**Hand-over note: visit to a builder of washing cells**

The customer builds cells that wash castings and machined parts, and sells them through dealers. The parts are getting too heavy for the handling now fitted. They need a floor-mounted six-axis robot arm that picks up a part, holds it in the jets and turns it over. They expect to take 150 a year.

**Work**
- 180 kg at the tool flange; reach 2,100 mm from the main turning axis to the wrist centre.
- At least 100°/s on the three main axes and 150°/s on the wrist axes.
- Base turn at least ±150°, wrist tilt ±100°, forearm roll and flange roll ±300° each.
- Returns to a taught point within 0.1 mm, because nozzles enter bores.

**Surroundings**
- Warm alkaline cleaner from all sides, and air up to 45 °C. IP65 at least.
- Dirt must rinse off, and nothing along the arm may snag parts or fixtures.
- Dry compressed air is available through an 8 mm tube.

**What it must fit**
- The cell's steel frame, 35 mm thick, has eight through-tapped M20 holes. From the robot's centre they lie at (±262, ±226) and (±226, ±262) mm. A round and a diamond pin, 16 mm, stand at (235, 185) and (-235, -185).
- Grippers use ISO 9409-1-125-6-M10.
- The cabinet, with six servo drives on 400 V three-phase, stands outside the cell. The customer wants one power cable and one data cable to the arm.
- The cell's hoist and frame allow 1,150 kg for the arm.

**Service**
- A dealer's fitter must be able to change any motor with the arm still on its frame.

---

**What 180 kg does at full stretch**

I number the axes A1 at the floor to A6 at the flange. The shoulder axis A2 sits 250 mm out from A1 and 535 mm up. The link arm is 940 mm long, and the wrist centre lies 910 mm ahead of the elbow and 45 mm below it. That gives 250 + 940 + √(910² + 45²) = 2,101 mm of reach. The flange is 230 mm further on.

The worst case for A2 is the arm held out level. The payload alone gives 1,766 N × 2.08 m = 3,670 Nm. With the arm's own weight I estimate 7,800 Nm, to be confirmed by weighing. At the elbow the payload gives 1,766 × 1.14 = 2,010 Nm, and about 2,900 Nm with the wrist.

A counterbalance would relieve A2, but it adds two pivots and a sliding seal in the spray. I check first whether the drive can do without it. A 52 Nm motor through 267:1 at 80% efficiency gives 11,100 Nm, so it can as far as torque goes; speed is checked below. The 36 Nm motor that suits A1 and A3 would give 7,690 Nm there, just short of the stretched arm's moment unless it runs in overload, so A2 gets the longer motor on the same flange.

The link arm stands on one side only. A fork would need a second arm and a second set of large seals. The price of one side is twist: the payload hangs about 250 mm beside the link arm, which makes 440 Nm. A closed section takes that at under 1 MPa of shear. At its narrow part the arm is roughly a 216 × 142 mm box with 14 mm walls. A2's peak of 14,000 Nm bends it to about 27 MPa, and ductile iron yields above 200, so stiffness sets the size and not strength. Below the elbow the arm bows outward, which leaves the folding forearm more room.

**Joints that keep water out and backlash small**

Each joint is a bought cycloidal reducer, oil filled, whose own bearings carry the next link; only A5 adds a ball bearing, opposite its reducer. Separate joint bearings would mean more seats and more seals.

Where I need extra gears I put them ahead of the reducer, which divides their backlash:
- A1 has a 124:34 gear pair before a 57:1 reducer. Its 0.15 mm of backlash at 124 mm radius becomes 0.15 / 124 / 57 × 2,331 = 0.05 mm at the stretched flange.
- The mitre pair of A5 adds 0.15 / 37.5 / 113 × 230 = 0.01 mm.

A1 needs that gear pair because a motor on the axis would block the way for the cables. The motor stands 158 mm behind the axis, and a tube of 78 mm bore runs up the middle and holds back the oil.

**No wire past the wrist**

Motors at the wrist would be short and direct, but they would sit in the jets, and their leads would have to twist with the forearm's roll. I put the A4, A5 and A6 motors behind the elbow. Three concentric steel tubes run forward from them: 56 × 44, 36 × 26 and 22 × 15 mm, with 4 and 2 mm of radial room between them. A4 and A5 are driven through 24:32 toothed belts, A6 directly. The wrist plugs into the inner two tubes by splines, so it can be built and tested on a bench.

The inner tube is 889 mm long. Taken as pinned at both ends it whirls at about 4,100 rpm; its stiff motor end should raise that to some 6,000. A6 at 220°/s asks for 3,160 rpm. The motor itself can do 5,000, so the controller must limit it.

The fork of A5 has the reducer on one side and a ball bearing on the other. Two 16 mm dowels carry torque from the reducer's cap into the swing housing. If one took the whole 2,500 Nm peak at 134 mm, it would see 18.6 kN, or 93 MPa in shear.

**Cables and air inside**

Hoses and leads outside would snag and hold dirt, so the harness runs inside. From the plate at the base's rear the harness climbs the A1 tube, passes through a duct into the link arm's lower eye, goes up inside the arm, and crosses a second duct into the forearm. It lies in a loop at each main joint. At A1, 1.1 m between clamps must take 165° each way, which is 150° per metre, so the leads must be ordered for that twist. One modular power socket, one data socket and the air inlet share the rear plate. A resolver board is fixed to that plate and slides out with it.

Dry air keeps the harness space above ambient pressure, so a tired seal there leaks outward. A relief valve opens at 0.4 bar; the regulator that must hold the supply below that isn't in the model yet. On the floor plate that pushes 0.04 × π × 193² = 4,680 N, or 390 N on each of twelve M6 screws.

**Castings, skins and edges**

At 150 a year I choose sand castings for the large bodies and covers. Weldments would bring seams that trap dirt, and permanent moulds this large suit longer runs. Sand asks for draft, cores with openings, and 3 mm of stock where a face is machined. Base, column, link arm and wrist castings are ductile iron. The forearm is A356 aluminium, because A2 must lift it and iron weighs about 2.6 times as much. The ducts and covers are of the same alloy. The castings get 25 µm of nickel, masked on the fits. Paint would chip, and bare aluminium does not last in alkali.

The large covers have 6 mm walls, and crowns that slope in flat facets so that water runs off, apart from a small level top on the A1 hood, and the tops of the A3 cover and the rear hood, which slope only 2° when the forearm is level. Their rims sit on 2 mm FKM sheet, squeezed to 1.6 mm by M6 screws. Small flat plates and gaskets are laser cut; shafts, sleeves and the tool flange are turned. The gears are 16MnCr5, case hardened, then honed or lapped. I keep the mitre teeth straight, which is simpler to make but noisier than spiral teeth.

**Putting it together, and getting back in**

The column with its A1 reducer goes onto the base and is screwed from below. The A1 and A2 drives and the link arm follow. The forearm is built aside with its motors and the finished wrist, then joined at the elbow. Harness, ducts, floor plate, connector plate and covers come last.

Every motor lies under a cover that comes off with the arm in place. The belt motors slide 1.5 mm each way against jack screws. The A6 motor brings its long tube out with it, so the fitter needs about a metre free behind the forearm.

**Check against the brief**

- **Payload and reach:** the reach is met, 2,101 mm. The 180 kg are not shown yet. The A2 reducer's rating of 7,900 Nm at 10 rpm leaves almost nothing over my 7,800 Nm estimate, which must be worked out afresh once the guards and stronger end stops on the arm are drawn. At full stretch there is no allowance for a load centred ahead of the flange, so the customer must say where the parts' centres lie. If the moment then comes out above 7,900 Nm, A2 needs a counterbalance.
- **Main axis speeds:** A1 meets it at 120°/s. A2 and A3 are geared for 110 and 115°/s, but miss 100°/s as a steady speed against the full moment. Continuous power carries A2 to 8.2 kW × 0.8 / 7,800 Nm = 48°/s and A3 to about 85°/s. Short faster strokes rely on motor overload and are to be tested. The customer must say whether 48 and 85°/s will do for the full load at full stretch. If not, A2 needs a counterbalance, because a bigger motor alone would overload its reducer at 100°/s, and A3 needs a heavier motor of 2,900 Nm × 1.745 rad/s / 0.8 = 6.3 kW, which the counterbalance must help to carry. Whether the counterbalance finds room where it neither snags parts nor holds dirt has still to be worked out, and a longer A3 motor also needs a deeper cover.
- **Wrist speeds:** met for a load centred at the flange, 180, 170 and 220°/s. A4 and A5 each need up to 1,766 × 0.23 × 3.14 / 0.8 = 1.6 kW of 2.5 kW for it, and the rest covers the wrist's own weight. With a heavy part centred well ahead of it, to be tested.
- **Ranges:** met, A1 ±165°, A5 ±120°, A4 and A6 ±350°. The two rolls have no hard stops, but no cable crosses them to tear.
- **Repeatability 0.1 mm:** to be tested. The gear pairs leave 0.04 mm, but a reducer's usual 1 arcmin of lost motion is 0.7 mm at the stretched flange, so every taught point must be approached from the same side.
- **IP65 and cleaner:** to be tested, including the life of nickel and FKM. Alkali attacks common FKM, so the seals need a grade cleared for the customer's cleaner. Porosity in the large castings is a risk, so each one is leak tested.
- **45 °C:** to be tested. The covers hold the motors' heat in. Servomotors are usually rated for 40 °C in open air, so the continuous torques and speeds above must be worked out again. The A4 shaft's bearing loses its grip in the aluminium forearm near 50 °C, so a screwed retainer also nips it.
- **Rinsing and snagging:** snagging is partly missed. No leads or hoses lie along the arm, but the end stops with their buffers, four threaded bosses on the link arm, four tooling tabs on the column and the mastering gauges of A1 to A3 stand out from it and can catch a part. The bosses must go, and the tabs must be cut off once the column is machined. The gauges must come off after mastering, with flush sealing plugs in their place. Each motor change on these axes calls for them again, so it has to be tested that they screw back true: A1's gauge stands 252 mm from the axis, and 0.1 mm aside there moves the stretched flange by 0.1 / 252 × 2,331 = 0.9 mm. The end stops need smooth guards that a part slides off, whose room through the full swing has to be worked out. Rinsing is to be tested.
- **Mass:** met as drawn, 998 kg. The 1,150 − 998 = 152 kg left must cover the guards, the stronger end stops and, if they are needed, the counterbalance and the heavier A3 motor, so the sum has to be done again with them.
- **Frame, flange and cables:** met. The M20 × 70 bolts pass a 3 mm washer and a 32 mm foot and use all 35 mm of the frame. The flange has six M10 holes on a 125 mm circle. There is one power and one data socket, and an 8 mm air fitting.
- **Motor access:** met, with the metre of space noted above. Each brake leaves with its motor, so the arm must be slung or propped before the A2 or A3 motor comes out, and the gripper unloaded and propped before a wrist motor does.

The rubber end stops on A1, A2, A3 and A5 are meant for a driven or jogged axis. After a hit at full speed, buffer and casting need inspection. But the stops must also hold the fully loaded arm at that speed, or a runaway axis could break through and strike someone. The energy on each axis has to be worked out, and buffers and their supports sized and tested for it, which may cost some of the spare range. The model below still lacks the changes I call for here; the end stops, A2's load and the customer's answers on speed and load centres hold up its release.

design.py (build123d, millimetres) builds the pieces and their assembly, and ends with product, the parts list, where each made piece names the folder of its shop programs. Its other words: bodies: what moves as one, the first standing still; joins: how the copies of a body hold; joints: a tree, each at 0 in the pose drawn; couples: gears, screws, belts and cables; cables: drawn only; order: each copy with the way it comes from, and how far; show: about six seconds of the product at work; stands: false if it is held, hung or bolted down; mounted: what a wall, door or bench holds; part_of: the larger machine; yearly: how many are made in a year; spec: the ratings, loads, sizes and flows of such a product; drives: what moves each axis; tools: tool points with their payload; tolerances: datums, sizes and fits that matter, by piece. Part 1 of 5:

FILE: design.py
"""Six-axis washing robot, 180 kg at 2100 mm: nickel-plated castings, covered motors, harness inside."""

from functools import cache
from math import acos, asin, atan, atan2, cos, degrees, hypot, pi, radians, sin, sqrt, tan

from build123d import *


def polar(r, angle, centre=(0, 0)):
    return centre[0] + r * cos(radians(angle)), centre[1] + r * sin(radians(angle))


def circle_of(r, count, first=0, centre=(0, 0)):
    return [polar(r, first + 360 * k / count, centre) for k in range(count)]


def corners(*points):
    """The fillet circles of a polygon (u, v, radius) that runs anticlockwise."""
    ends = list(zip(points, points[1:] + points[:1]))
    normals = [((b[1] - a[1]) / hypot(b[0] - a[0], b[1] - a[1]), (a[0] - b[0]) / hypot(b[0] - a[0], b[1] - a[1])) for a, b in ends]
    circles = []
    for (u, v, r), m, n in zip(points, normals[-1:] + normals, normals):
        back = r / (1 + m[0] * n[0] + m[1] * n[1])
        circles.append((u - back * (m[0] + n[0]), v - back * (m[1] + n[1]), r))
    return circles


def oblong(u0, v0, u1, v1, r):
    return corners((u0, v0, r), (u1, v0, r), (u1, v1, r), (u0, v1, r))


def square(side, r, centre=(0, 0), turn=0):
    return [(*at, r) for at in circle_of((side / 2 - r) * sqrt(2), 4, 45 + turn, centre)]


def mirrored(*half):
    """A polygon from its right half, given from the bottom up."""
    return corners(*half, *[(-u, v, r) for u, v, r in half[::-1] if u])


def beside(angle, out, across, centre=(0, 0)):
    """A place so far out along a ray, and so far to its left."""
    return polar(across, angle + 90, polar(out, angle, centre))


def on_ray(angle, centre, *points):
    """An outline from corners (out, across, radius) along a ray."""
    return corners(*[(*beside(angle, out, across, centre), r) for out, across, r in points])


# ---- Skeleton. An outline is a list of circles (u, v, r) joined by tangents; a profile is a list of (r, level).
A1_TURN = 30
A2_OUT, A2_UP = 250, 535
LINK = 940  # A2 to A3
DROP = 45  # A4 below A3
FOREARM = 910  # A3 to the wrist centre
HAND = 230  # wrist centre to the flange
A2 = (A2_OUT, A2_UP)  # in the column
A3_IN_LINK = (0, LINK)
A3 = (0, DROP)  # in the forearm
A2_BACK, A3_BACK, A5_SWING, OVERRUN = 45, 155, 120, 1.5  # ends of the ranges, and how far past them the buffers are met

# ---- Common sizes
STOCK = 3  # on cast faces that are machined
LEAD = 0.8  # lead-in chamfer of seats
FIT = 0.06  # clearance of a pilot, off the shaft
PRESS, TIGHT, SNUG = 0.08, 0.02, 0.01  # interference of a pressed sleeve, of a hub, and of a bearing (k5, N7)
DOWEL, DOWEL_LENGTH = 10, 20  # ISO 2338
REDUCER_SLOT, MILLED_SLOT = 0.5, 1  # a dowel's play each way along its slot; the reducers are ordered with theirs
CORD, GROOVE_W, GROOVE_DEPTH = 3, 4, 2.3  # O-rings, squeezed by 23%
PITCH = {3: 0.5, 4: 0.7, 5: 0.8, 6: 1, 8: 1.25, 10: 1.5, 12: 1.75, 16: 2, 18: 1.5}
CLEAR = {3: 3.4, 5: 5.5, 6: 6.6, 8: 9, 10: 11, 12: 13.5, 16: 17.5, 20: 22}
SPOT = {6: 11, 8: 15, 10: 18, 12: 20, 16: 26, 20: 40}
HEAD = {3: 5.5, 5: 8.5, 6: 10, 8: 13, 10: 16, 12: 18, 16: 24}  # ISO 4762
SOCKET = {3: 2.5, 5: 4, 6: 5, 8: 6, 10: 8, 12: 10, 16: 14}
CIRCLIPS = {  # DIN 471, the last DIN 472: groove, its width; the ring's thickness, its back, its lugs and the gap between them
    35: (33, 1.6, 1.5, 3.9, 5.6, 5), 45: (42.5, 1.85, 1.75, 4.7, 6.7, 5.6), 55: (52, 2.15, 2, 5.4, 7.2, 6.3), 62: (65, 2.15, 2, 5.5, 7.3, 8.1)}
PLIER_HOLE = 2.5
KEYS = {5: (5, 3, 2.3), 6: (6, 3.5, 2.8), 8: (7, 4, 3.3), 10: (8, 5, 3.3)}  # DIN 6885 width: height, depth in shaft, in hub
RIM, RIM_T, RIM_SCREW = 18, 8, 8  # width of a cover's seat, its flange, screws from its edge
COVER_WALL, COVER_STEP, COVER_EDGE = 6, 16, 9  # wall, how far it stands inside the flange's edge, radius between its facets
GASKET, GASKET_SET = 2, 1.6  # free and squeezed
SHIM = 0.5  # behind each mitre, chosen to set its mesh
PROBE, NOTCH = 5, 8  # an axis is mastered where a dial's pin, led by the gauge, drops into the notch on the other link
GAUGE_LENGTH, WRIST_GAUGE_STUD, WRIST_GAUGE_HEAD = 40, 36, 7
CLAMP_BORES = {36: 36.5, 27: 27.6, 21: 22.3}  # size of a harness clamp: the packed leads, which stretch its lining
CLAMP_T, CLAMP_FOOT, CLAMP_SPACER = 2.8, 2.2, 25
TOOLING = 9  # holes by which a casting is screwed to the machine table

# ---- Motors, flange on z = 0 and shaft down
MAIN_MOTOR = dict(flange=192, corner=28, plate=18, pilot=180, circle=215, screw=12, body=180, waist=192, stator=150, brake=200,
                  cap=100, length=232, shaft=38, reach=58, key=10, end_screw=12, rotor=96, plug=26)
SHOULDER_MOTOR = {**MAIN_MOTOR, "stator": 210, "brake": 260, "length": 292}
WRIST_MOTOR = dict(flange=108, corner=24, plate=12, pilot=95, circle=115, screw=8, body=106, waist=94, stator=108, brake=142,
                   cap=68, length=170, shaft=24, reach=60, key=8, end_screw=8, rotor=56, plug=17)
MOTOR_PILOT, SHOULDER_OF_SHAFT = 4, 6  # heights over the flange: a hub on the shoulder runs clear of the pilot
FLOAT = 2  # end play of a shaft between two units that have their own bearings

# ---- Base, in its own frame
BASE_PARTING, BASE_TOP, BASE_CEILING, BASE_WALL = 20, 160, 128, 14
BASE_CONE = [(280, 6), (281, BASE_PARTING), (266, 24), (234, 92), (203, 137), (186, 154), (174, BASE_TOP + STOCK)]
BASE_ROOM = [(186, -10), (190, 36), (242, 38), (222, 84), (192, BASE_CEILING - STOCK), (59, BASE_CEILING - STOCK), (58, 175)]
FOOT_T = 32
FOOT_BOLTS = [(262, 226), (226, 262)]
FOOT = [(222, 160, 30), *[(*at, 28) for at in FOOT_BOLTS], (160, 222, 30)]
FLOOR_BOLTS = [(sx * x, sy * y) for sx in (1, -1) for sy in (1, -1) for x, y in FOOT_BOLTS]
FLOOR_WASHER, FLOOR_FRAME = 3, 35  # the base stands on the washing cell's steel frame, which is tapped through and is no part of the robot
FLOOR_BOLT_LENGTH = FLOOR_WASHER + FOOT_T + FLOOR_FRAME
LOCATING, LOCATING_DEPTH, LOCATING_HOLES = 16, 18, [(s * 235, s * 185) for s in (1, -1)]  # H7, for the round and the diamond pin of the floor frame
BASE_TOOLING = circle_of(296, 4, 45)
POCKET_TURN, POCKET_FLOOR, POCKET = 76, 209, oblong(150, -66, 330, 66, 10)
BOX_REAR, BOX_TOP = -320, 145
BOX = oblong(BOX_REAR - 7, -168, -150, 168, 22)
FIN_FACE = 288
FIN_ROOT, FINS = 150, [(-311, 151, 155, 103), (-101, 112, 132, 75)]  # x, top at the face and at the root, height of the M12 hole
CONNECTOR_PLATE = oblong(-128, 22, 128, 134, 26)
BASE_CLAMP_TURN = -120
BASE_CLAMP = polar(112, BASE_CLAMP_TURN)  # between the service loop of the connector plate and the loop of A1
FLOOR_PLATE, FLOOR_SEAT, PLATE_T = [(0, 0, 210)], 15, 6  # the plates bear the 0.4 bar of the relief valve
BRACKET_TOP = 268
BRACKET = corners((-334, BOX_TOP, 2), (-236, BOX_TOP, 2), (-236, BRACKET_TOP, 2), (-334, BRACKET_TOP, 22))
BRACKET_MOUTH = oblong(-320, 172, -215, 252, 14)
BRACKET_HALF, BRACKET_WEB, BRACKET_SEAT = 62, 12, 159
BRACKET_SCREWS = [(x, y) for x in (-296, -256) for y in (-45, 45)]
BRACKET_DOWELS, BRACKET_POSITION, NOTCH_1 = [(-276, y) for y in (-45, 45)], 0.02, 252
BUFFER_1 = (-266, 208)

# ---- A1
RING_BOTTOM, RING_TOP, RING_D, RING_PILOT = 212, 281, 456, 394
RING_SCREWS = circle_of(211, 24, 7.5)
LUG_BOTTOM, LUG_SPAN, LUG_INNER, LUG_OUTER, LUG_NOSE, LUG_HALF = 177, 42, 199, 232, 287, 33
LUG_SCREWS = [at for at in RING_SCREWS if abs(degrees(atan2(at[1], at[0]))) < LUG_SPAN]
FREE_RING_SCREWS = [at for at in RING_SCREWS if at not in LUG_SCREWS]
A1_SCREWS, A1_BORE = circle_of(140, 18, 10), 124
BASE_DOWEL, RING_DOWEL, BASE_O_RING, RING_O_RING = (140, 0), (-211, 0), 310, 398
TUBE_D, TUBE_BORE, TUBE_TOP, TUBE_GLAND, TUBE_SCREWS = 90, 78, 400, 176, circle_of(73, 4, 45)
A1_MODULE, A1_PINION, A1_GEAR, A1_RATIO = 2, 34, 124, 57
A1_MOTOR = (-A1_MODULE * (A1_PINION + A1_GEAR) / 2, 0)
GEAR_SEAT, GEAR_WIDTH, GEAR_WEB, GEAR_PILOT, GEAR_SCREWS = 337, 24, 12, 110, circle_of(67, 6)

# ---- Column
COLUMN_ROOF, COLUMN_DECK, TUB_TOP = 372, 395, 505
COLUMN_FOOT = [(RING_D / 2, RING_TOP - STOCK), (RING_D / 2, 372), (214, 391), (60, 406)]
TUB = corners((-296, 0, 300), (-292, -135, 65), (31, -135, 44), (34, 0, 300), (31, 135, 44), (-292, 135, 65))
A2_CABLE_WAY = oblong(36, 426, 96, 480, 20)
DRUM_FACE, DRUM_BACK, DRUM_R, A2_MOTOR_SEAT = -10, 175, 206, 62
SADDLE = [(125, 338, 40), (*A2, DRUM_R), (60, 440, 36)]
DRUM_RIM = [(*A2, DRUM_R - 4)]
LINK_RELIEF = 202  # room for the link arm's eye
NECK_D, NECK_BORE, NECK_CIRCLE, NECK_O_RING, DUCT_BACK = 104, 56, 38, 88, -300
LOWER_NECK = (-255, -88)  # from A2
COLUMN_NECK = (A2_OUT + LOWER_NECK[0], A2_UP + LOWER_NECK[1])
BUFFER_2, BUFFER_2_SEAT, BUFFER_2_SIZE = (-119, 314), 238, (42, 48)  # the front buffer has room to bulge beside the link arm's cast face
STOP_LUG_REAR = 77  # the angle of the flank that meets the rear buffer
HORN_2 = dict(angle=STOP_LUG_REAR + A2_BACK + OVERRUN, out=230, y=-90, draft=1.5)  # carries the rear buffer; its back clears the mill that faces the tub
HORN_2_HEAD = on_ray(HORN_2["angle"], A2, (160, BUFFER_2_SIZE[1], 8), (258, BUFFER_2_SIZE[1], 6), (252, 67, 10), (150, 135, 8))
HORN_2_GUSSET = on_ray(HORN_2["angle"], A2, (165, -76, 10), (196, -76, 10), (254, 20, 40), (248, 62, 10), (165, 62, 10))
GUSSET_END = -63  # under the buffer, clear of the lug; horn and gusset bear twice the peak torque of A2
DECK_CLAMP, DRUM_CLAMP, DRUM_FLOOR = (-36, -85), (90, 497), A2_MOTOR_SEAT - 5
TABS = [(130, 230, 320, 36), (-190, 180, 326, 24)]  # x, y of the tip, z, half length
COLUMN_TOOLING = [(x, s * (y - 17)) for x, y, _, _ in TABS for s in (1, -1)]
DRUM_TOOLING = circle_of(128, 4, 0, A2)
PLUG_1, PLUG_1_SEAT = (-46, 352), -228
FOOT_SCALLOP, FOOT_SCALLOP_AT = [(68, 286), (82, 400)], polar(298, 240)  # behind the plug
DRAIN_1 = (0, 307)  # on the far side, level with the floor of the oil chamber
GAUGE_1 = polar(NOTCH_1, 120), BRACKET_TOP + GAUGE_LENGTH + 6
DATUM_PAD = (A2_OUT, 90), 746  # on top of the drum
GAUGE_2_OUT, GAUGE_2_TURN = 250, 71
GAUGE_2 = polar(GAUGE_2_OUT, GAUGE_2_TURN, A2), -6

# ---- A2 and A3 reducers, levels along y: housing face, end of the flange, end of the nose, output face, inside of the link's wall
A2_GEAR = dict(face=DRUM_FACE, flange=-62, nose=-92, output=-103, wall=-131, back=26, outer=394, pilot=330, carrier=290, seal=360,
               case_circle=181, case_screws=24, circle=112, screws=18, bore=38, key=10, hub=A2_MOTOR_SEAT - SHOULDER_OF_SHAFT - FLOAT, ratio=267, o_ring=335)
A3_GEAR = dict(face=-125, flange=-172, nose=-198, output=-208, wall=-232, back=-95, outer=350, pilot=280, carrier=245, seal=310,
               case_circle=159, case_screws=20, circle=98, screws=14, bore=28, key=8, hub=-80, ratio=219, o_ring=285)
SEAL_W, CASE_SPOT = 15, 12  # width of the large seals, depth of the counterbores in a reducer's case

# ---- Link arm, origin on A2
LINK_PARTING, LINK_WALL, COLLAR, COLLAR_SEAL, COLLAR_BORE = -225, 14, -297, 290, 286
LINK_ROWS = [  # z, half width, inner face, crease, ridge
    (-35, 188, -149, -250, -260), (50, 186, -149, -250, -265), (145, 166, -147, -251, -275), (240, 141, -143, -256, -288), (340, 124, -144, -275, -302),
    (440, 114, -153, -297, -321), (540, 109, -169, -314, -338), (640, 108, -180, -322, -349), (740, 116, -182, -317, -352),
    (820, 137, -181, -298, -340), (900, 166, -179, -272, -305)]
LOWER_EYE = [(186, -62), (190, -146), (194, LINK_PARTING), (192, -252), (180, -270), (162, COLLAR - STOCK)]
UPPER_EYE = [(180, -172), (184, LINK_PARTING), (182.5, -256), (177, -271), (162, COLLAR - STOCK)]
SCOOP = [(0, -268), (184, -268), (222, -298), (250, -366), (250, -420), (0, -420)]  # round the upper collar
LOWER_SCOOP = [(0, -262), (188, -262), (268, -312), (268, -420), (0, -420)]
BOSS_X, BOSSES = 53, [(462, -337), (643, -355)]  # z, face
STOP_LUG, STOP_LUG_TOP = corners((96, 158, 4), (137, 199, 5), (90, 250, 10), (*polar(260, STOP_LUG_REAR), 6), (*polar(180, STOP_LUG_REAR), 4)), -68
HEEL_TURN, HEEL_TOP = 226, -176  # behind the upper eye, for the rear buffer of A3
HEEL = on_ray(HEEL_TURN, A3_IN_LINK, (165, 0, 6), (236, 0, 6), (248, 95, 6), (165, 70, 6))
LINK_CLAMP = (24.5, 64)  # in each eye, toward the other
LINK_TOOLING = circle_of(68, 4, 45) + circle_of(68, 4, 45, A3_IN_LINK)
LINK_EARTH = (0, -68)

# ---- Cable ducts and their covers, origins on A2 and A3
DUCT_RIM, DUCT_FLOOR, DUCT_SPIGOT, DUCT_BORE = -346, -311, 260, 236
TRACK_BORE, TRACK_END = 255, COLLAR + 21  # the hardened sleeve on the spigot, on which the seal runs
CLAMP_SEAT = -335
LOWER_CLAMP, UPPER_CLAMP = (180, 199), (190, 42)  # distance and angle from the axis
LOWER_DUCT = [(0, 0, 155), (-332, 334, -300), (-272, -38, 62), (-272, -93, 62)]
LOWER_APEX, LOWER_RIDGE = (0, -455, 0), (-205, -453, -49)
LOWER_FACETS = [(LOWER_APEX, (62, -398, 128), (110, -398, -77)), (LOWER_APEX, LOWER_RIDGE, (62, -398, 128)),
                (LOWER_APEX, LOWER_RIDGE, (110, -398, -77)), (LOWER_RIDGE, (-290, -400, -5), (-255, -392, -132))]
UPPER_DUCT = [(0, 0, 155), (470, -100, -320), (221, 207, 69), (122, -38, 270)]
UPPER_NECK = (216, 197)  # from A3
UPPER_APEX, UPPER_RIDGE, UPPER_KNEE = (6, -444, 12), (190, -428, 155), (132, -422, 26)
UPPER_FACETS = [(UPPER_APEX, (-125, -392, 22), (14, -402, -128)), (UPPER_APEX, (14, -402, -128), UPPER_KNEE),
                (UPPER_APEX, UPPER_KNEE, UPPER_RIDGE), (UPPER_APEX, UPPER_RIDGE, (0, -402, 172)),
                (UPPER_APEX, (-125, -392, 22), (0, -402, 172)), (UPPER_RIDGE, (280, -398, 205), (200, -404, 254))]

# ---- Forearm, origin on A4 under A3
ARM_REAR, ARM_FRONT, ARM_WALL, ARM_DRUM, A3_MOTOR_SEAT = -180, 490, 14, 180, 130
ARM_ROWS = [  # x, bottom, lower corner (y, z, r), crease (y, z, r), upper corner (y, z, r), top
    (-183, -184, (86, -178, 30), (130, -108, 24), (126, 110, 40), 116), (-40, -186, (84, -180, 30), (124, -100, 24), (120, 126, 45), 132),
    (100, -178, (80, -172, 34), (122, -88, 24), (116, 134, 50), 140), (240, -156, (76, -149, 46), (123, -68, 36), (112, 131, 60), 138),
    (370, -136, (82, -118, 78), (126, -34, 74), (102, 110, 88), 133), (470, -129, (91, -92, 110), (128, -2, 110), (91, 92, 110), 129)]
NOSE_R, NOSE_PILOT, NOSE_O_RING, NOSE_SCREWS = 120, 170, 219, circle_of(101, 16, 11.25)
BRIDGE = (UPPER_NECK[0], UPPER_NECK[1] + DROP)
BRIDGE_ROWS = [(DUCT_BACK - STOCK, *BRIDGE, NECK_D / 2), (-270, 217, 238, 60), (-150, 226, 222, 68), (-40, 236, 208, 66)]  # y, x, z, r
BRIDGE_SEAM = [(y, 224, 226, r) for y, r in ((-181, 64.5), (-180, 66))]
HUMP_ROWS = [  # y, crown (x, z, r), height of the tail on the drum, foot from, to
    (-116, (222, 214, 48), 120, 20, 280), (-50, (236, 208, 68), 178, -20, 304), (20, (238, 200, 68), 182, -24, 312), (78, (230, 198, 54), 165, -10, 298)]
HUMP_EDGE = 12
BUFFER_3, BUFFER_3_SEAT, BUFFER_3_SIZE = (272, -205), 19, (36, 34)
HORN_3 = dict(angle=HEEL_TURN - A3_BACK - OVERRUN, out=214, y=-200, draft=3)  # a saddle on the bridge; carries the rear buffer, and twice the peak torque of A3
HORN_3_SADDLE = on_ray(HORN_3["angle"], A3, (200, -135, 8), (288, -135, 8), (240, -BUFFER_3_SIZE[1], 8), (192, -BUFFER_3_SIZE[1], 4), (186, -90, 20))
HORN_3_HOLLOW = on_ray(HORN_3["angle"], A3, (208, -130, 8), (268, -130, 8), (232, -52, 10), (206, -52, 10))
HORN_3_END, HORN_3_SOLID = -224, 40  # solid behind the buffer
BUFFER_3_BOSS = [(*BUFFER_3, 22), (272, -100, 30), (212, -100, 20)]
BUFFER_3_HOLLOW = [(264, -172, 14), (272, -90, 16), (212, -90, 8)]
GAUGE_3 = (92, -218), -112
NOTCH_3 = (GAUGE_3[0][0], LINK - DROP + GAUGE_3[0][1])  # on the link arm
A3_COVER = [(-68, -23, 56), (150, -116, 50), (248, -108, 42), (248, 26, 42), (68, 113, 56), (-68, 113, 56)]
A3_WINDOW = oblong(150, -80, 250, 20, 30)  # for the leads of the A3 motor
ARM_OPENING = [(-76, -87, 38), (0, -108, 30), (76, -87, 38), (56, 46, 40), (-56, 46, 40)]
ARM_TOOLING = circle_of(64, 4, 45, A3)
BULKHEAD, BULKHEAD_HALF = (-102, -78), 60
BULKHEAD_TOOLING = [(s * y, z) for s in (1, -1) for y, z in ((58, -44), (74, 0), (58, 44))]
A4_BEARING, A4_BEARING_GRIP, NIP = (55, 90, 18), 0.03, 0.04  # 6011 C4; its N7 seat in the aluminium still grips at 50 C, and the retainer nips it
RETAINER_D, RETAINER_BORE, RETAINER_SCREWS = 124, 82, circle_of(53, 4, 45)
BAR, BAR_X, BAR_SCREWS, BAR_CLAMPS = (20, 12), 188, (32, -92), (0, -60)  # across the window: holds the leads off the wrist shafts
CONDUIT_AT, CONDUIT_D, CONDUIT_BORE, CONDUIT_SEAT, CONDUIT_END = (0, -114), 40, 36, 12, 130  # takes the wrist's leads past shafts and belts
NOSE_DOWEL = (101, 0)

# ---- Wrist drives under the rear hood
BELT_PITCH, BELT_W, MOTOR_TEETH, SHAFT_TEETH, BELT_CENTRES = 8, 21, 24, 32, 115.5  # 8MGT-456, carbon cords
TAKE_UP = 1.5  # the belt motors slide so far each way on their M6 screws; a jack screw in the tower tensions each belt
TOWER_TURNS, BELT_SKEW = (-45, -135), 4  # the tower's flats, to which the belt motors stand square; the belts lean inward, so that the hood clears the flanges by 6
BELT_TURNS = TOWER_TURNS[0] - BELT_SKEW, TOWER_TURNS[1] + BELT_SKEW
A4_MOTOR, A5_MOTOR = (polar(BELT_CENTRES, angle) for angle in BELT_TURNS)
CARRIER_FACE, A6_MOTOR_SEAT = -196, -248
A5_BELT, A4_BELT, PULLEY_W, PULLEY_HUB = -166.5, -139.5, BELT_W + 4, 40
PULLEY_END = CARRIER_FACE + WRIST_MOTOR["reach"] + 0.5  # under the washer of the shaft's end screw
JACK_X, JACK_SIDE, JACK_LENGTH, TOWER = -203, -24, 20, 112
JACK_TIP = BELT_CENTRES * cos(radians(BELT_SKEW)) - WRIST_MOTOR["flange"] / 2
CARRIER_SCREWS = [(s * y, z) for y, z in ((46, -152), (114, -5), (92, 86), (30, 97)) for s in (1, -1)]
CARRIER_DOWELS = [(0, -160), (0, 100)]
BELT_WINDOWS = [(y, -6) for y in (-84, 84)]  # to hook each belt over its pulley, and to measure its tension
HOOD = mirrored((0, -193, 200), (100, -186, 42), (172, -130, 32), (172, 20, 32), (116, 132, 42))
A5_BEARING, A5_BEARING_AT = (35, 62, 14), -147  # 6007, in the A4 pulley: 140,000 h under 700 N of belt pull at 1500 rpm
TUBE_BOW = 0.3  # the three tubes are fine-straightened to this over their length; 4 and 2 of room lie between them
A4_TUBE = dict(outer=56, seat=A4_BEARING[0], bore=44, start=-128, clip=BULKHEAD[0] + A4_BEARING[2], end=630, front=40, key=6)
A5_TUBE = dict(outer=36, seat=A5_BEARING[0], bore=26, start=-179, clip=A5_BEARING_AT + A5_BEARING[2], end=FOREARM - 174, key=5, spline=26)
A6_TUBE = dict(outer=22, bore=15, start=-181, end=FOREARM - 202, mouth=10, spline=22)  # pinned to its coupling and free to grow in its spline; it first whirls at 6000 rpm
SPLINE_MODULE, A5_SPLINE, A6_SPLINE, SPLINE_BACKLASH, RUN_OUT = 0.8, 34, 20, 0.06, 16  # the wrist plugs into both tubes
SPLINE_RELIEF = 6  # the groove behind each blind spline, into which the tool runs out and drops its chips
ROD_D, STUB_D, STUB_NECK = 15, 20, 18  # seat of the A6 mitres; bearing seat and neck of the stub
COUPLING_FROM, COUPLING_TO, COUPLING_D, COUPLING_SCREW = -226, -184, 40, -214
COUPLING_RELIEF = 32, -195, -189  # diameter and ends of the groove into which its blind keyway runs out
SPIGOT_D, SPIGOT_END, CROSS_PIN, CROSS_PIN_AT = 16, -157, (5, 22), (0, -169)

# ---- A4
A4_FACE, A4_FLANGE, A4_OUTPUT, A4_CASE, A4_PILOT, A4_CARRIER, A4_RATIO = 610, 660, 692, 222, 176, 180, 106
SLEEVE_FROM, SLEEVE_TO, SLEEVE_D, SLEEVE_SEAT, SLEEVE_SEAL = 592, 688, 236, 224, 210
SLEEVE_SCREW, SLEEVE_SIDES, SLEEVE_LOCK, SLEEVE_GLAND = 597, ("+X", "-Y"), 222, 602  # two set screws in a groove, and the O-ring
GAUGE_4, A4_COLLAR = ((0, 576), -110), 136  # under the nose, and the notched collar of the A4 carrier
WRIST_SCREWS = [polar(77, side + 14 * k - 63) for side in (90, 270) for k in range(10)]
WRIST_DOWEL, A5_DOWEL, WRIST_O_RING = (77, 0), polar(72, 145), 126

# ---- Wrist, origin on the wrist centre
WRIST_REAR, WRIST_FLANGE, WRIST_FLANGE_R = A4_OUTPUT - FOREARM, 14, 91
NECK_ROWS = [(-208, 61, 64, 46), (-170, 57, 57, 40), (-120, 52, 52, 38), (-60, 50, 50, 40), (-20, 50, 50, 40)]  # x, half width, half height, r
SCALLOP_X, SCALLOP_R, SCALLOP_OUT, SCALLOP_TURN = -162, 34, 90, 42  # above and below each rib of the neck
EYE_R, EYE_FACE, A5_FLANGE, A5_OUTPUT, A5_FLANGE_R = 56, -70, 40, 54, 86
A5_SCREWS = [polar(72, 18 * k - 117) for k in range(14)]
A5_CARRIER, A5_CASE, A5_BACK, A5_RATIO = 165, 190, 118, 113
A5_O_RINGS, CAP_GLAND = dict(carrier=96, back=148, case=185), 86
CAP_MOUTH, CAP_OUTER, CAP_R, CAP_JOINT = 57, 136, 114, 66
CAP_SCREWS, CAP_DOWEL, CAP_SEAL = circle_of(84, 12, 15), (-85, 0), 200
CAP_LUG_HALF, CAP_LUG_SEAT, CAP_LUG_SCREWS = 78, 104, [(127, z) for z in (-66, -22, 22, 66)]
LUG_DOWELS, LUG_DOWEL = [(127, z) for z in (-44, 44)], (16, 40)  # carry the peak torque of A5 into the swing housing
BUFFER_5, BUFFER_5_SIZE = dict(out=136, seat=64, y=-20), (20, 10)  # on the barrel's cone, to meet the neck
NECK_CARTRIDGE, NECK_PILOT, NECK_CARTRIDGE_SCREWS = 84, 120, circle_of(51, 4, 45)
NECK_GLAND, NECK_SEAL, STUB_BEARING = 100, 146, 140  # from the mitres' apex
CARTRIDGE, CARTRIDGE_GLAND, CARTRIDGE_O_RING, CARTRIDGE_SCREWS = 56, 88, 51, circle_of(37, 4, 45)  # of the cross shaft and the lay shaft
TRUNNION, TRUNNION_BORE, TRUNNION_BEARING = 55, 80, 42  # the cross cartridge's nose in the wrist body
MITRE_MODULE, A5_MITRE, A6_MITRE = 3, dict(teeth=25, face=12), dict(teeth=16, face=8)
SPUR_BACKLASH, FLANK_STOCK = 0.15, 0.03  # when honed, and what the hob leaves on a flank for that
MITRE_BACKLASH, MITRE_FRONT, MITRE_BACK, MITRE_ROOT = 0.15, 21, 40, 1.2
SPUR_MODULE, CROSS_SPUR, LAY_SPUR, SPUR_FROM, SPUR_TO = 2, 54, 50, 121, 137
LAY = (SPUR_MODULE * (CROSS_SPUR + LAY_SPUR) / 2, 0)
SHAFT_BEARINGS = (MITRE_BACK, 97)  # from the mitres' apex
SWING_INNER, SWING_FLOOR, SWING_RIM, OVAL_TOP = -76, -108, -142, -162
OVAL = [(0, 0, 80), (66, -1, 74), (147, -28, 22), (147, 28, 22), (66, 1, 74)]
GEAR_CASE = [(0, 0, 58.5), (*LAY, 54.5)]
OVAL_SCREWS = [(x, s * z) for x, z in ((-54, 41), (12, 68), (86, 62), (156, 37)) for s in (1, -1)]
PLUG_6, GAUGE_5 = (-12, 0), ((-69, 0), SWING_RIM - GASKET_SET - 11)
PLUG_5, PLUG_5_SEAT = (0, -15), 53  # on top of the eye
GAUGE_6, A6_COLLAR = ((139, 0), 85), 50  # sunk in the top of the barrel, and the notched collar of the A6 carrier
A6_DOWEL, FLANGE_DOWEL = (87.5, 0), polar(51, 30)
A6_FACE, A6_FLANGE, A6_NOSE, A6_OUTPUT, A6_CASE, A6_PILOT, A6_CARRIER, A6_RATIO = 178, 196, 206, 210, 206, 150, 130, 93
A6_SCREWS, FLANGE_SCREWS = circle_of(87.5, 12, 15), circle_of(51, 12, 15)
A6_O_RING, FLANGE_O_RING = 188, 116  # outside the screws
SWING_BARREL = [(0, 112), (58, 116), (94, 136), (101, 152), (103, A6_FACE + STOCK), (0, A6_FACE + STOCK)]
BARREL_FLAT = corners((140, 97, 2), (169, 97, 2), (174, 110, 2), (140, 110, 2))  # x and distance from the axis; one on each diagonal
TOOL_SPIGOT, TOOL_BORE, TOOL_HOLES, TOOL_DOWEL = 160, 80, circle_of(62.5, 6), polar(62.5, 90)  # ISO 9409-1-125-6-M10
SPIGOT_FREE, A6_SEAL_W = 9, 13  # the standard asks for 8 of free spigot
SEAL_RING_D, SEAL_RING_BORE, SEAL_RING_WEB, SEAL_RING_END, SEAL_RING_GROOVE = 204, 190, 3.5, HAND - SPIGOT_FREE, (212, 215)
FLANGE_TRACK_BORE, LIP_LEAD = 152, (1, 3)  # the hardened sleeve on which the A6 seal runs, and the cone that leads a lip on

A5_BEARINGS, A5_SHANK_END = (58, 128), 160  # from the mitres' apex

# ---- Electrics in the base
BOARD, BOARD_AT, BOARD_T = (150, 130), (-230, 0), 1.6  # lies across, on two rails of the connector plate, and comes out with it
RESOLVER_PLUGS, SUPPLY_PLUG, SWITCH_PLUG = [(23 * k - 57.5, -50) for k in range(6)], (52, 54), (30, 54)
BOARD_HOLES = [(x * (BOARD[0] / 2 - 6), y * (BOARD[1] / 2 - 6)) for x in (1, -1) for y in (1, -1)]
RAIL, RAIL_LENGTH, BOARD_SPACER, RAILS = 10, 160, 3, [(s * (BOARD[0] / 2 - 6), 48) for s in (1, -1)]
POWER_SOCKET, POWER_CUTOUT = (-42, 80), (104, 36)
POWER_WINDOW = oblong(*[middle + s * size / 2 for s in (-1, 1) for middle, size in zip(POWER_SOCKET, POWER_CUTOUT)], 3)
POWER_SCREWS = [(POWER_SOCKET[0] + y, POWER_SOCKET[1] + z) for y in (-58, 58) for z in (-16, 16)]
DATA_SOCKET, AIR_INLET, RELIEF, PRESSURE_SWITCH, GLAND, EARTH = (48, 99), (90, 99), (97, 66), (40, 66), (69, 74), (0, 50)
FINE_PITCH, PLUG_RING = 1.5, 1.5


# ================================================================ Modelling aids
CUTS = []  # the machined features of the piece being built, from which its machining is programmed


def point(side, level, at=(0, 0)):
    """A place at a level along the side's axis; at is (y, z), (x, z) or (x, y)."""
    u, v = at
    return Vector({"X": (level, u, v), "Y": (u, level, v), "Z": (u, v, level)}[side[-1]])


def sign(side):
    return -1 if side[0] == "-" else 1


def seat(side, level, at=(0, 0), turn=0):
    """Stands a part on a face that looks toward side."""
    return Location(Plane(point(side, level, at), x_dir=point(side, 0, polar(1, turn)), z_dir=point(side, sign(side))))


def aimed(at, way):
    """Stands a part on a face that looks along a slanted way."""
    return Location(Plane(at, z_dir=way))


def arcs(circles, grow=0):
    """Each circle's share of an outline: centre, radius, start angle and sweep."""
    normals = [degrees(atan2(b[1] - a[1], b[0] - a[0]) - acos((a[2] - b[2]) / hypot(b[0] - a[0], b[1] - a[1])))
               for a, b in zip(circles, circles[1:] + circles[:1])]
    return [((u, v), r + grow, start, (end - start) % 360 - 360 * (r < 0)) for (u, v, r), start, end in zip(circles, normals[-1:] + normals, normals)]


def outline(axis, level, circles, grow=0):
    """The sketch of an outline, offset by grow."""
    if len(circles) == 1:
        return Face(Wire.make_circle(circles[0][2] + grow, Plane(seat(axis[-1], level, circles[0][:2]))))
    bends = [[point(axis, level, polar(r, start + sweep * t, centre)) for t in (0, 0.5, 1)] for centre, r, start, sweep in arcs(circles, grow)]
    return Face(Wire([edge for a, b in zip(bends, bends[1:] + bends[:1]) for edge in (Edge.make_three_point_arc(*a), Edge.make_line(a[2], b[0]))]))


def rim_screws(circles, count, first=0.0):
    """Evenly spaced places round a cover's rim."""
    line = outline("Z", 0, circles, -RIM_SCREW).outer_wire()
    return [(round(p.X, 1), round(p.Y, 1)) for p in (line @ ((k + first) / count % 1) for k in range(count))]


def drafted(axis, circles, steps, mode=Mode.ADD):
    """A boss or pocket of one outline; steps are (level, offset)."""
    loft([outline(axis, level, circles, grow) for level, grow in steps], ruled=True, mode=mode)


def prism(axis, circles, start, end, grow=0, mode=Mode.ADD):
    extrude(outline(axis, start, circles, grow), abs(end - start), dir=point(axis, end - start), mode=mode)


def revolved(axis, profile, at=(0, 0), mode=Mode.ADD):
    sketch = Face(Wire.make_polygon([point(axis, level, (at[0] + r, at[1])) for r, level in profile]))
    revolve(sketch, Axis(point(axis, 0, at), point(axis, 1)), mode=mode)


def solid(profile):
    """Closes a profile on the axis."""
    return [(0, profile[0][1]), *profile, (0, profile[-1][1])]


def stepped(*steps):
    """A profile from (diameter, from, to) steps."""
    return [(d / 2, level) for d, start, end in steps for level in (start, end)]


def glanded(d, start, end, groove, way=-1):
    """The steps of a seat with an O-ring's groove in it; way is 1 in a bore."""
    return (d, start, groove), (d + 2 * way * GROOVE_DEPTH, groove, groove + GROOVE_W), (d, groove + GROOVE_W, end)


def turned(axis, outside, inside=None, edge=0.5):
    """A turned body from its outer and inner profiles, with the square outer corners chamfered."""
    ring = [*outside, *inside[::-1]] if inside else solid(outside)
    ring = [p for p, q in zip(ring, ring[1:] + ring[:1]) if p != q]
    hand = sum(a[0] * b[1] - a[1] * b[0] for a, b in zip(ring, ring[1:] + ring[:1]))
    profile = []
    for a, b, c in zip(ring[-1:] + ring, ring, ring[1:] + ring[:1]):
        p, q = Vector(*a) - Vector(*b), Vector(*c) - Vector(*b)
        if edge and b[0] and abs(p.dot(q)) < 1e-6 and q.cross(p).Z * hand > 0 and min(p.length, q.length) > 2 * edge:
            profile += [(b[0] + edge * n.X, b[1] + edge * n.Y) for n in (p.normalized(), q.normalized())]
        else:
            profile.append(b)
    revolved(axis, profile)
    CUTS.append(dict(kind="turned", axis=axis, profile=profile))


def sunk(side, level, places, profile):
    """Cuts the round shape (r, depth) at each place."""
    cutter = Solid.revolve(Face(Wire.make_polygon([(r, 0, -depth) for r, depth in profile])), 360, Axis.Z)
    add([cutter.moved(seat(side, level, at)) for at in places], mode=Mode.SUBTRACT)


def drill_point(d, depth, tip=140):
    return [(d / 2, depth), (0, depth + d / 2 / tan(radians(tip / 2)))]


def faced(side, level, circles, grow=0, height=STOCK + 3):
    prism(side, circles, level, level + sign(side) * height, grow, Mode.SUBTRACT)
    CUTS.append(dict(kind="face", side=side, level=level, circles=circles, grow=grow, height=height))


def bored(side, level, d, depth, at=(0, 0), lead=LEAD):
    mouth = [(d / 2 + lead, 0), (d / 2, lead)] if lead else [(d / 2, 0)]
    sunk(side, level, [at], [(0, 0), *mouth, (d / 2, depth), (0, depth)])
    CUTS.append(dict(kind="bore", side=side, level=level, d=d, depth=depth, at=at, lead=lead))


def drilled(side, level, places, d, depth, ream=False, tip=140):
    sunk(side, level, places, [(0, 0), (d / 2, 0), *drill_point(d, depth, tip)])
    CUTS.append(dict(kind="ream" if ream else "drill", side=side, level=level, places=places, d=d, depth=depth))


def tapped(side, level, places, d, depth, pitch=None):
    pitch = pitch or PITCH[d]
    core, deep = round(d - pitch + 0.01, 1), depth + 2 * pitch
    sunk(side, level, places, [(0, 0), (d / 2, 0), (d / 2, depth), (core / 2, depth), *drill_point(core, deep)])
    CUTS.append(dict(kind="tap", side=side, level=level, places=places, d=d, depth=depth, core=core, deep=deep, pitch=pitch))


def spotfaced(side, level, places, d, height=STOCK + 3):
    sunk(side, level, places, solid([(d / 2, -height), (d / 2, 0)]))
    CUTS.append(dict(kind="spot", side=side, level=level, places=places, d=d, height=height))


def back_faced(side, level, inner, outer, width):
    """The seat of a ring of screws behind a flange, which a disc cutter reaches from side."""
    sunk(side, level, [(0, 0)], [(inner, 0), (outer + 2, 0), (outer + 2, width), (inner, width)])
    CUTS.append(dict(kind="back", side=side, level=level, inner=inner, outer=outer, width=width))


def dowelled(side, level, *places, size=(DOWEL, DOWEL_LENGTH), tip=140):
    drilled(side, level, list(places), size[0], size[1] / 2 + 1, ream=True, tip=tip)


def slotted(side, level, at, toward=(0, 0), play=REDUCER_SLOT, d=DOWEL, depth=DOWEL_LENGTH / 2 + 1):
    """The slot of a dowel that only clocks: it points toward the pilot or the dowel that centres the piece."""
    way, floor = degrees(atan2(toward[1] - at[1], toward[0] - at[0])), level - sign(side) * depth
    ends = [polar(s * play, way, at) for s in (-1, 1)]
    prism(side, [(*end, d / 2) for end in ends], level, floor, mode=Mode.SUBTRACT)
    CUTS.append(dict(kind="keyseat", side=side, level=floor, top=level, ends=ends, d=d))


def notched(side, level, at):
    """A mastering notch: a cone of 90 degrees."""
    sunk(side, level, [at], [(0, 0), (NOTCH / 2, 0), (1.5, NOTCH / 2 - 1.5), *drill_point(3, 4)])
    CUTS.append(dict(kind="notch", side=side, level=level, places=[at], d=3, depth=4))


def slanted(place, hole, *sizes):
    """A hole in the face on which a place stands."""
    with Locations(place):
        hole("+Z", 0, [(0, 0)], *sizes)
    CUTS[-1].update(side="slant", place=place)


def grooved(side, level, bore, at=(0, 0)):
    """The face groove of an O-ring."""
    r = bore / 2
    sunk(side, level, [at], [(r, 0), (r + GROOVE_W, 0), (r + GROOVE_W, GROOVE_DEPTH), (r, GROOVE_DEPTH)])
    CUTS.append(dict(kind="groove", side=side, level=level, at=at, d=bore + GROOVE_W))


def keyseat(axis, r, width, start, end):
    """A round-ended keyway in a shaft of radius r, on the side of the first cross axis."""
    floor, side = r - KEYS[width][1], "+Y" if axis == "X" else "+X"
    ends = [(level, 0) if axis != "Z" else (0, level) for level in (start + width / 2, end - width / 2)]
    prism(side, [(*at, width / 2) for at in ends], floor, r + 1, mode=Mode.SUBTRACT)
    CUTS.append(dict(kind="keyseat", side=side, level=floor, top=r, ends=ends, d=width))


def keyway(axis, r, width, start, end):
    """A broached keyway in a bore of radius r."""
    top = r + KEYS[width][2]
    sketch = Face(Wire.make_polygon([point(axis, start, at) for at in ((0, -width / 2), (top, -width / 2), (top, width / 2), (0, width / 2))]))
    extrude(sketch, abs(end - start), dir=point(axis, end - start), mode=Mode.SUBTRACT)
    CUTS.append(dict(kind="keyway", width=width, top=top, start=start, end=end))


def blend(part, radius):
    """Rounds the edges that the last feature has made."""
    fillet(part.edges(Select.NEW), radius)


def facet(side, points, inset=0):
    """Slices a cover by the plane through three points."""
    a, b, c = map(Vector, points)
    normal = (b - a).cross(c - a).normalized()
    normal *= 1 if normal.dot(point(side, sign(side))) > 0 else -1
    split(bisect_by=Plane(a - normal * inset, z_dir=normal), keep=Keep.BOTTOM)


def slope(axis, angle, low, high, centre=(0, 0)):
    """Three points of a facet that looks toward angle and passes through two (distance, level) pairs."""
    foot = polar(low[0], angle, centre)
    return [point(axis, low[1], foot), point(axis, low[1], polar(50, angle + 90, foot)), point(axis, high[1], polar(high[0], angle, centre))]


def motor_screws(motor, centre, turn=0):
    return circle_of(motor["circle"] / 2, 4, 45 + turn, centre)


def case_screws(gear, centre):
    return circle_of(gear["case_circle"], gear["case_screws"], 180 / gear["case_screws"], centre)


def carrier_screws(gear, centre):
    return circle_of(gear["circle"], gear["screws"], 0, centre)


def clamp_leg(size):
    return size / 2 + 11


def clamp_screw(clamp):
    return polar(clamp_leg(27), clamp[1] - 90, polar(*clamp))


def neck_screws(centre):
    return circle_of(NECK_CIRCLE, 4, 45, centre)


def neck_dowels(centre):
    return circle_of(NECK_CIRCLE - 1, 2, 0, centre)


def drawn(horn, *levels):
    """The steps of a horn that tapers toward -y, and has its size at the buffer."""
    return [(y, (y - horn["y"]) * tan(radians(horn["draft"]))) for y in levels]


def horn_seat(horn, centre, across):
    """Where a buffer stands on a horn, looking toward the horn's ray."""
    way = point("Y", -tan(radians(horn["draft"])), polar(1, horn["angle"] + (90 if across < 0 else -90)))
    return aimed(point("Y", horn["y"], beside(horn["angle"], horn["out"], across, centre)), way)


def swing_seat(side):
    """Where a buffer stands on the swing housing, above (1) or below (-1)."""
    angle = side * (180 - A5_SWING - OVERRUN)
    return aimed(point("Y", BUFFER_5["y"], beside(angle, BUFFER_5["out"], -side * BUFFER_5["seat"])), point("Y", 0, polar(1, angle + side * 90)))


def jack_seat(angle, out):
    """A place on the line of a belt motor's jack screw, looking away from the tower."""
    return aimed(point("X", JACK_X, beside(angle, out, JACK_SIDE * (1 if angle > -90 else -1))), point("X", 0, polar(out, angle)))


REAR_BUFFERS = horn_seat(HORN_2, A2, BUFFER_2_SIZE[1]), horn_seat(HORN_3, A3, -BUFFER_3_SIZE[1])


# Each cover: the side it is put on from, the face it sits on, its outline, its screws, its height and its facets
COVERS = {
    "Lower cover": ("-Y", DUCT_RIM, LOWER_DUCT, rim_screws(LOWER_DUCT, 13, 0.15), 115, LOWER_FACETS),
    "Upper cover": ("-Y", DUCT_RIM, UPPER_DUCT, rim_screws(UPPER_DUCT, 12, 0.1), 105, UPPER_FACETS),
    "A1 hood": ("+Z", TUB_TOP, TUB, rim_screws(TUB, 12, 0.5), 210,
                [slope("Z", 180, (255, 664), (40, 712)), slope("Z", 180, (277, 615), (244, 664)),
                 *[slope("Z", a, (116, 668), (76, 716)) for a in (90, 270)]]),
    "A2 cover": ("+Y", DRUM_BACK, DRUM_RIM, rim_screws(DRUM_RIM, 12, 0.5), 188,
                 [slope("Y", a, (176, 204), (102, 370), A2) for a in range(20, 380, 45)]),
    "A3 cover": ("+Y", A3_MOTOR_SEAT, A3_COVER, rim_screws(A3_COVER, 11, 0.3), 243,
                 [slope("Y", 0, (274, 190), (112, 376), A3), slope("Y", 270, (160, 270), (76, 376), A3), *[slope("Y", a, (106, 332), (66, 376), A3) for a in (90, 180)]]),
    "Rear hood": ("-X", CARRIER_FACE, HOOD, rim_screws(HOOD, 12, 0.5), 234,
                  [*[slope("X", a, (146, -354), (40, -434)) for a in (0, 180)], slope("X", 270, (168, -345), (50, -434)),
                   slope("X", 90, (112, -350), (50, -434)), *[slope("X", a, (150, -318), (56, -434)) for a in (38, 142)]]),
    "Connector plate": ("-X", BOX_REAR, CONNECTOR_PLATE, rim_screws(CONNECTOR_PLATE, 10, 0.2), 0, []),
    "Floor plate": ("-Z", FLOOR_SEAT, FLOOR_PLATE, rim_screws(FLOOR_PLATE, 12), 0, []),
}


def cover_seat(name, height=STOCK + 3, grow=8):
    """Machines the face that a cover sits on, and taps it."""
    side, level, circles, screws, *_ = COVERS[name]
    faced(side, level, circles, grow, height)
    tapped(side, level, screws, 6, 14)


def gauge_seat(side, gauge, through):
    """The dial's pin comes through the tab from behind."""
    at, level = gauge
    spotfaced(side, level, [at], 24)
    tapped(side, level, [at], 10, 14)
    drilled(side, level, [at], PROBE + 1, through)


def rim_level(name):
    side, level, *_ = COVERS[name]
    return level + sign(side) * GASKET_SET


# ================================================================ Base
def base_pockets(grow):
    with BuildPart() as pockets:
        drafted("Z", POCKET, [(FOOT_T - grow, grow - 2), (BASE_TOP, grow + 3)])
        revolved("Z", solid([(POCKET_FLOOR + 6 - grow, 0), (POCKET_FLOOR - grow, BASE_TOP + 5)]), mode=Mode.SUBTRACT)
    return [pockets.part.rotate(Axis.Z, turn) for turn in (POCKET_TURN, -POCKET_TURN)]


def base_fin(x, outer, inner, side):
    """A lug for the fork pockets, with a sloping top."""
    with BuildPart() as fin:
        drafted("Z", oblong(x - 14, min(side * FIN_ROOT, side * FIN_FACE), x + 14, max(side * FIN_ROOT, side * FIN_FACE), 12), [(BASE_PARTING, 1.5), (inner + 5, -1)])
        facet("+Z", slope("Z", 90 * side, (FIN_FACE, outer), (FIN_ROOT, inner)))
        fillet(fin.faces().sort_by(Axis.Z)[-1].edges(), 5)
    return fin.part


@cache
def base_skin():
    pockets, fins = base_pockets(0), [base_fin(x, outer, inner, side) for x, outer, inner, _ in FINS for side in (1, -1)]
    with BuildPart() as foot:
        drafted("Z", FOOT, [(-STOCK, -1), (BASE_PARTING, 0), (FOOT_T, -0.5), (FOOT_T + 2, -3)])
    with BuildPart() as skin:
        revolved("Z", solid(BASE_CONE))
        add(pockets, mode=Mode.SUBTRACT)
        blend(skin, 4)
        add([foot.part.rotate(Axis.Z, 90 * k) for k in range(4)])
        drafted("Z", BOX, [(7, -0.5), (BASE_PARTING, 0), (BOX_TOP - 3, -3), (BOX_TOP + STOCK, -9)])
        add(fins)
    return skin.part

@cache
def base_room():
    pockets = base_pockets(BASE_WALL)
    with BuildPart() as room:
        revolved("Z", solid(BASE_ROOM))
        add(pockets, mode=Mode.SUBTRACT)
        prism("X", CONNECTOR_PLATE, BOX_REAR - 20, -150, -RIM - 1)
    return room.part


def make_base():
    skin, room = base_skin(), base_room()
    with BuildPart() as base:
        add(skin)
        add(room, mode=Mode.SUBTRACT)
        drilled("+Z", FOOT_T + 3, BASE_TOOLING, TOOLING, 42)
        faced("-Z", 0, square(620, 20), height=STOCK + 1)
        cover_seat("Floor plate", FLOOR_SEAT - 1, 3)
        faced("-Z", BASE_CEILING, [(0, 0, 156)])
        tapped("-Z", BASE_CEILING, [*TUBE_SCREWS, BASE_CLAMP], 6, 16)
        faced("+Z", BASE_TOP, [(0, 0, 190)])
        bored("+Z", BASE_TOP, A1_BORE, BASE_TOP - BASE_CEILING + 1)
        drilled("+Z", BASE_TOP, A1_SCREWS, CLEAR[16], 34)
        dowelled("+Z", BASE_TOP, BASE_DOWEL)
        grooved("+Z", BASE_TOP, BASE_O_RING)
        spotfaced("+Z", FOOT_T, FLOOR_BOLTS, SPOT[20])
        drilled("-Z", 0, LOCATING_HOLES, LOCATING, LOCATING_DEPTH, ream=True)
        drilled("-Z", 0, FLOOR_BOLTS, CLEAR[20], FOOT_T + 3)
        faced("+Z", BOX_TOP, oblong(-345, -BRACKET_HALF - 8, -228, BRACKET_HALF + 8, 12))
        tapped("+Z", BOX_TOP, BRACKET_SCREWS, 12, 20)
        dowelled("+Z", BOX_TOP, *BRACKET_DOWELS)
        cover_seat("Connector plate", 10, 5)
        for side in ("+Y", "-Y"):
            tapped(side, sign(side) * (FIN_FACE + 2), [(x, z) for x, *_, z in FINS], 12, 22)
    return base.part


# ================================================================ Column
def link_relief(grow):
    return solid([(LINK_RELIEF + grow, DRUM_FACE + STOCK + grow), (LINK_RELIEF + 7 + grow, -260)])


@cache
def column_skin():
    with BuildPart() as skin:
        revolved("Z", solid(COLUMN_FOOT))
        revolved("Z", solid([(66, 380), (64, 440), (48, 462)]))
        blend(skin, 10)
        revolved("Z", solid(FOOT_SCALLOP), FOOT_SCALLOP_AT, Mode.SUBTRACT)
        drafted("Y", HORN_2_HEAD, [*drawn(HORN_2, -114, 0), (74, 0), (80, -4)])
        drafted("Y", HORN_2_GUSSET, [(GUSSET_END, -1.5), (0, 0), (62, -1.5), (68, -5)])
        fillet([edge for edge in skin.edges(Select.NEW) if abs(edge.center().Y - GUSSET_END) < 0.1 and edge.length > 50], 4)
        revolved("Y", link_relief(0), A2, Mode.SUBTRACT)
        drafted("Z", TUB, [(345, -40), (385, -9), (470, -0.5), (TUB_TOP + STOCK, 0)])
        drafted("Y", SADDLE, [(-6, 3), (0, 4), (DRUM_BACK - 12, 0), (DRUM_BACK - 2, -7)])
        prism("X", A2_CABLE_WAY, 0, 70, 12)
        revolved("Y", solid([(198, DRUM_FACE - STOCK), (199, 20), (DRUM_R - 2, 120), (DRUM_R - 4, DRUM_BACK + STOCK)]), A2)
        revolved("Y", solid([(NECK_D / 2 + 4, -70), (NECK_D / 2, DUCT_BACK - STOCK)]), COLUMN_NECK)
        drafted("Y", oblong(COLUMN_NECK[0] - 31, 380, COLUMN_NECK[0] + 31, 425, 6), [(-100, 2), (-212, 0)])  # web under the neck
        revolved("Z", solid([(46, DATUM_PAD[1] - 12), (45, DATUM_PAD[1] + STOCK)]), DATUM_PAD[0])
        revolved("X", solid([(34, 130), (21, BUFFER_2_SEAT + STOCK)]), BUFFER_2)
        for x, y, z, half in TABS:
            for s in (1, -1):
                drafted("Y", [(x - half + 8, z, 8), (x + half - 8, z, 8)], [(s * 40, 2), (s * (y - 5), -1), (s * y, -4)])
        revolved("Y", solid([(19, -200), (16, PLUG_1_SEAT - STOCK)]), PLUG_1)
        blend(skin, 5)
        drafted("Y", [(*GAUGE_2[0], 15), (*polar(195, GAUGE_2_TURN, A2), 26)], [(GAUGE_2[1] - STOCK, -0.5), (0, 0), (34, -2)])
        revolved("Y", solid([(18, 200), (16, STOCK - PLUG_1_SEAT)]), DRAIN_1)
        (x, y), z = GAUGE_1
        drafted("Y", oblong(x - 17, z - STOCK, x + 17, z + 22, 6), [(150, 1), (y + 12, -0.5), (y + 16, -3)])
    return skin.part


@cache
def column_room():
    with BuildPart() as chamber:  # for the oil of the A1 gears
        revolved("Z", solid([(RING_PILOT / 2 - STOCK, 265), (RING_PILOT / 2 - STOCK, 312), (208, 322), (208, 358), (194, COLUMN_ROOF)]))
        revolved("Y", solid([(LINK_RELIEF + 15, 240), (LINK_RELIEF + 20, -260)]), A2, Mode.SUBTRACT)
        revolved("Z", solid([(RING_PILOT / 2 - STOCK - 1, 270), (RING_PILOT / 2 - STOCK - 1, 304), (132, 330), (129, 364)]))
    with BuildPart() as room:
        drafted("Y", SADDLE, [(12, -15), (DRUM_BACK - 20, -19)])
        revolved("Y", solid([(196, 0), (194, A2_MOTOR_SEAT - 4)]), A2, Mode.SUBTRACT)
        revolved("Z", solid([(222, 270), (222, 366), (200, COLUMN_DECK - 4)]), mode=Mode.SUBTRACT)
        revolved("Y", solid([(A2_GEAR["pilot"] / 2 - STOCK, -30), (A2_GEAR["pilot"] / 2 - STOCK - 1, 38), (87, 40), (87, 66)]), A2)
        revolved("Y", solid([(183, DRUM_FLOOR), (DRUM_R - 4 - RIM, DRUM_BACK + 20)]), A2)
        drafted("Y", square(196, 30, A2), [(52, 2), (A2_MOTOR_SEAT + STOCK, 0)], Mode.SUBTRACT)
        revolved("Y", solid([(86, 45), (86, 70)]), A2)
        drafted("Z", TUB, [(COLUMN_DECK + STOCK, -25), (TUB_TOP + 20, -RIM + 1)])
        prism("X", A2_CABLE_WAY, -10, 110)
        revolved("Y", solid([(NECK_BORE / 2, -50), (NECK_BORE / 2, DUCT_BACK - 20)]), COLUMN_NECK)
        revolved("Z", solid([(50, 360), (50, 436), (38, 449)]))
        revolved("Z", solid([(42, 325), (42, 410)]), A1_MOTOR)
        add(chamber.part)
    return room.part


def make_column():
    skin, room = column_skin(), column_room()
    with BuildPart() as column:
        add(skin)
        add(room, mode=Mode.SUBTRACT)
        drilled("+Z", 340, COLUMN_TOOLING, TOOLING, 32)
        drilled("+Y", 62, DRUM_TOOLING, TOOLING, 28)
        faced("-Z", RING_TOP, [(0, 0, 236)])
        bored("-Z", RING_TOP, RING_PILOT, 18)
        grooved("-Z", RING_TOP, RING_O_RING)
        tapped("-Z", RING_TOP, RING_SCREWS, 12, 24)
        dowelled("-Z", RING_TOP, RING_DOWEL)
        bored("-Z", COLUMN_ROOF - 1, 110, 14, lead=0)
        gauge_seat("-Z", GAUGE_1, 24)
        faced("+Z", DATUM_PAD[1], [(*DATUM_PAD[0], 50)], height=48)
        cover_seat("A1 hood", 30, 2)
        faced("+Z", COLUMN_DECK, square(198, 30, A1_MOTOR))
        bored("+Z", COLUMN_DECK, MAIN_MOTOR["pilot"], 6, A1_MOTOR)
        tapped("+Z", COLUMN_DECK, motor_screws(MAIN_MOTOR, A1_MOTOR), 12, 29)
        tapped("+Z", COLUMN_DECK + STOCK, [DECK_CLAMP], 6, 16)
        faced("-Y", DRUM_FACE, [(*A2, 199)])
        bored("-Y", DRUM_FACE, A2_GEAR["pilot"], 39, A2)
        grooved("-Y", DRUM_FACE, A2_GEAR["o_ring"], A2)
        tapped("-Y", DRUM_FACE, case_screws(A2_GEAR, A2), 12, 24)
        dowelled("-Y", DRUM_FACE, polar(A2_GEAR["case_circle"], 90, A2))
        faced("-Y", DUCT_BACK, [(*COLUMN_NECK, 60)])
        tapped("-Y", DUCT_BACK, neck_screws(COLUMN_NECK), 8, 18)
        dowelled("-Y", DUCT_BACK, *neck_dowels(COLUMN_NECK))
        spotfaced("-Y", PLUG_1_SEAT, [PLUG_1], 34)
        tapped("-Y", PLUG_1_SEAT, [PLUG_1], 18, 30)
        spotfaced("+Y", -PLUG_1_SEAT, [DRAIN_1], 34)
        tapped("+Y", -PLUG_1_SEAT, [DRAIN_1], 18, 39)
        gauge_seat("-Y", GAUGE_2, 42)
        cover_seat("A2 cover", 30)
        faced("+Y", A2_MOTOR_SEAT, square(206, 30, A2), height=STOCK + 1)
        bored("+Y", A2_MOTOR_SEAT, MAIN_MOTOR["pilot"], 6, A2)
        tapped("+Y", A2_MOTOR_SEAT, motor_screws(MAIN_MOTOR, A2), 12, 27)
        tapped("+Y", DRUM_FLOOR, [DRUM_CLAMP], 6, 16)
        tapped("+X", BUFFER_2_SEAT + STOCK, [BUFFER_2], 10, 16)
        slanted(REAR_BUFFERS[0], tapped, 10, 16)
    return column.part


# ================================================================ Link arm
def link_section(z, half, inner, crease, ridge, grow):
    circles = mirrored((0, ridge, 40), (half - 3, crease, 17), (half, LINK_PARTING, 24), (half - 3, inner, 18))
    return outline("Z", z, [(x, LINK_PARTING if r == 24 else y, r) for x, y, r in circles], grow)  # widest at the parting


def eye_room(gear):
    """From the reducer's side, through the wall, out at the collar."""
    mouth = gear["flange"] - 3
    return solid([(gear["seal"] / 2 - STOCK, mouth + 20), (gear["seal"] / 2 - STOCK - 1, mouth - SEAL_W + 1), (gear["pilot"] / 2 - 1, mouth - SEAL_W + 1),
                  (gear["pilot"] / 2 - 2, gear["nose"]), (gear["carrier"] / 2 - STOCK, gear["nose"]), (gear["carrier"] / 2 - STOCK - 1, gear["output"] + STOCK),
                  (82, gear["output"] + STOCK), (80, gear["output"] - 2), (55, gear["output"] - 2), (55, gear["wall"] - 2),
                  (gear["carrier"] / 2 + 12, gear["wall"] - 2), (gear["carrier"] / 2 + 30, gear["wall"] - 12), (164, -256), (COLLAR_BORE / 2, -269),
                  (COLLAR_BORE / 2, COLLAR - 20)])
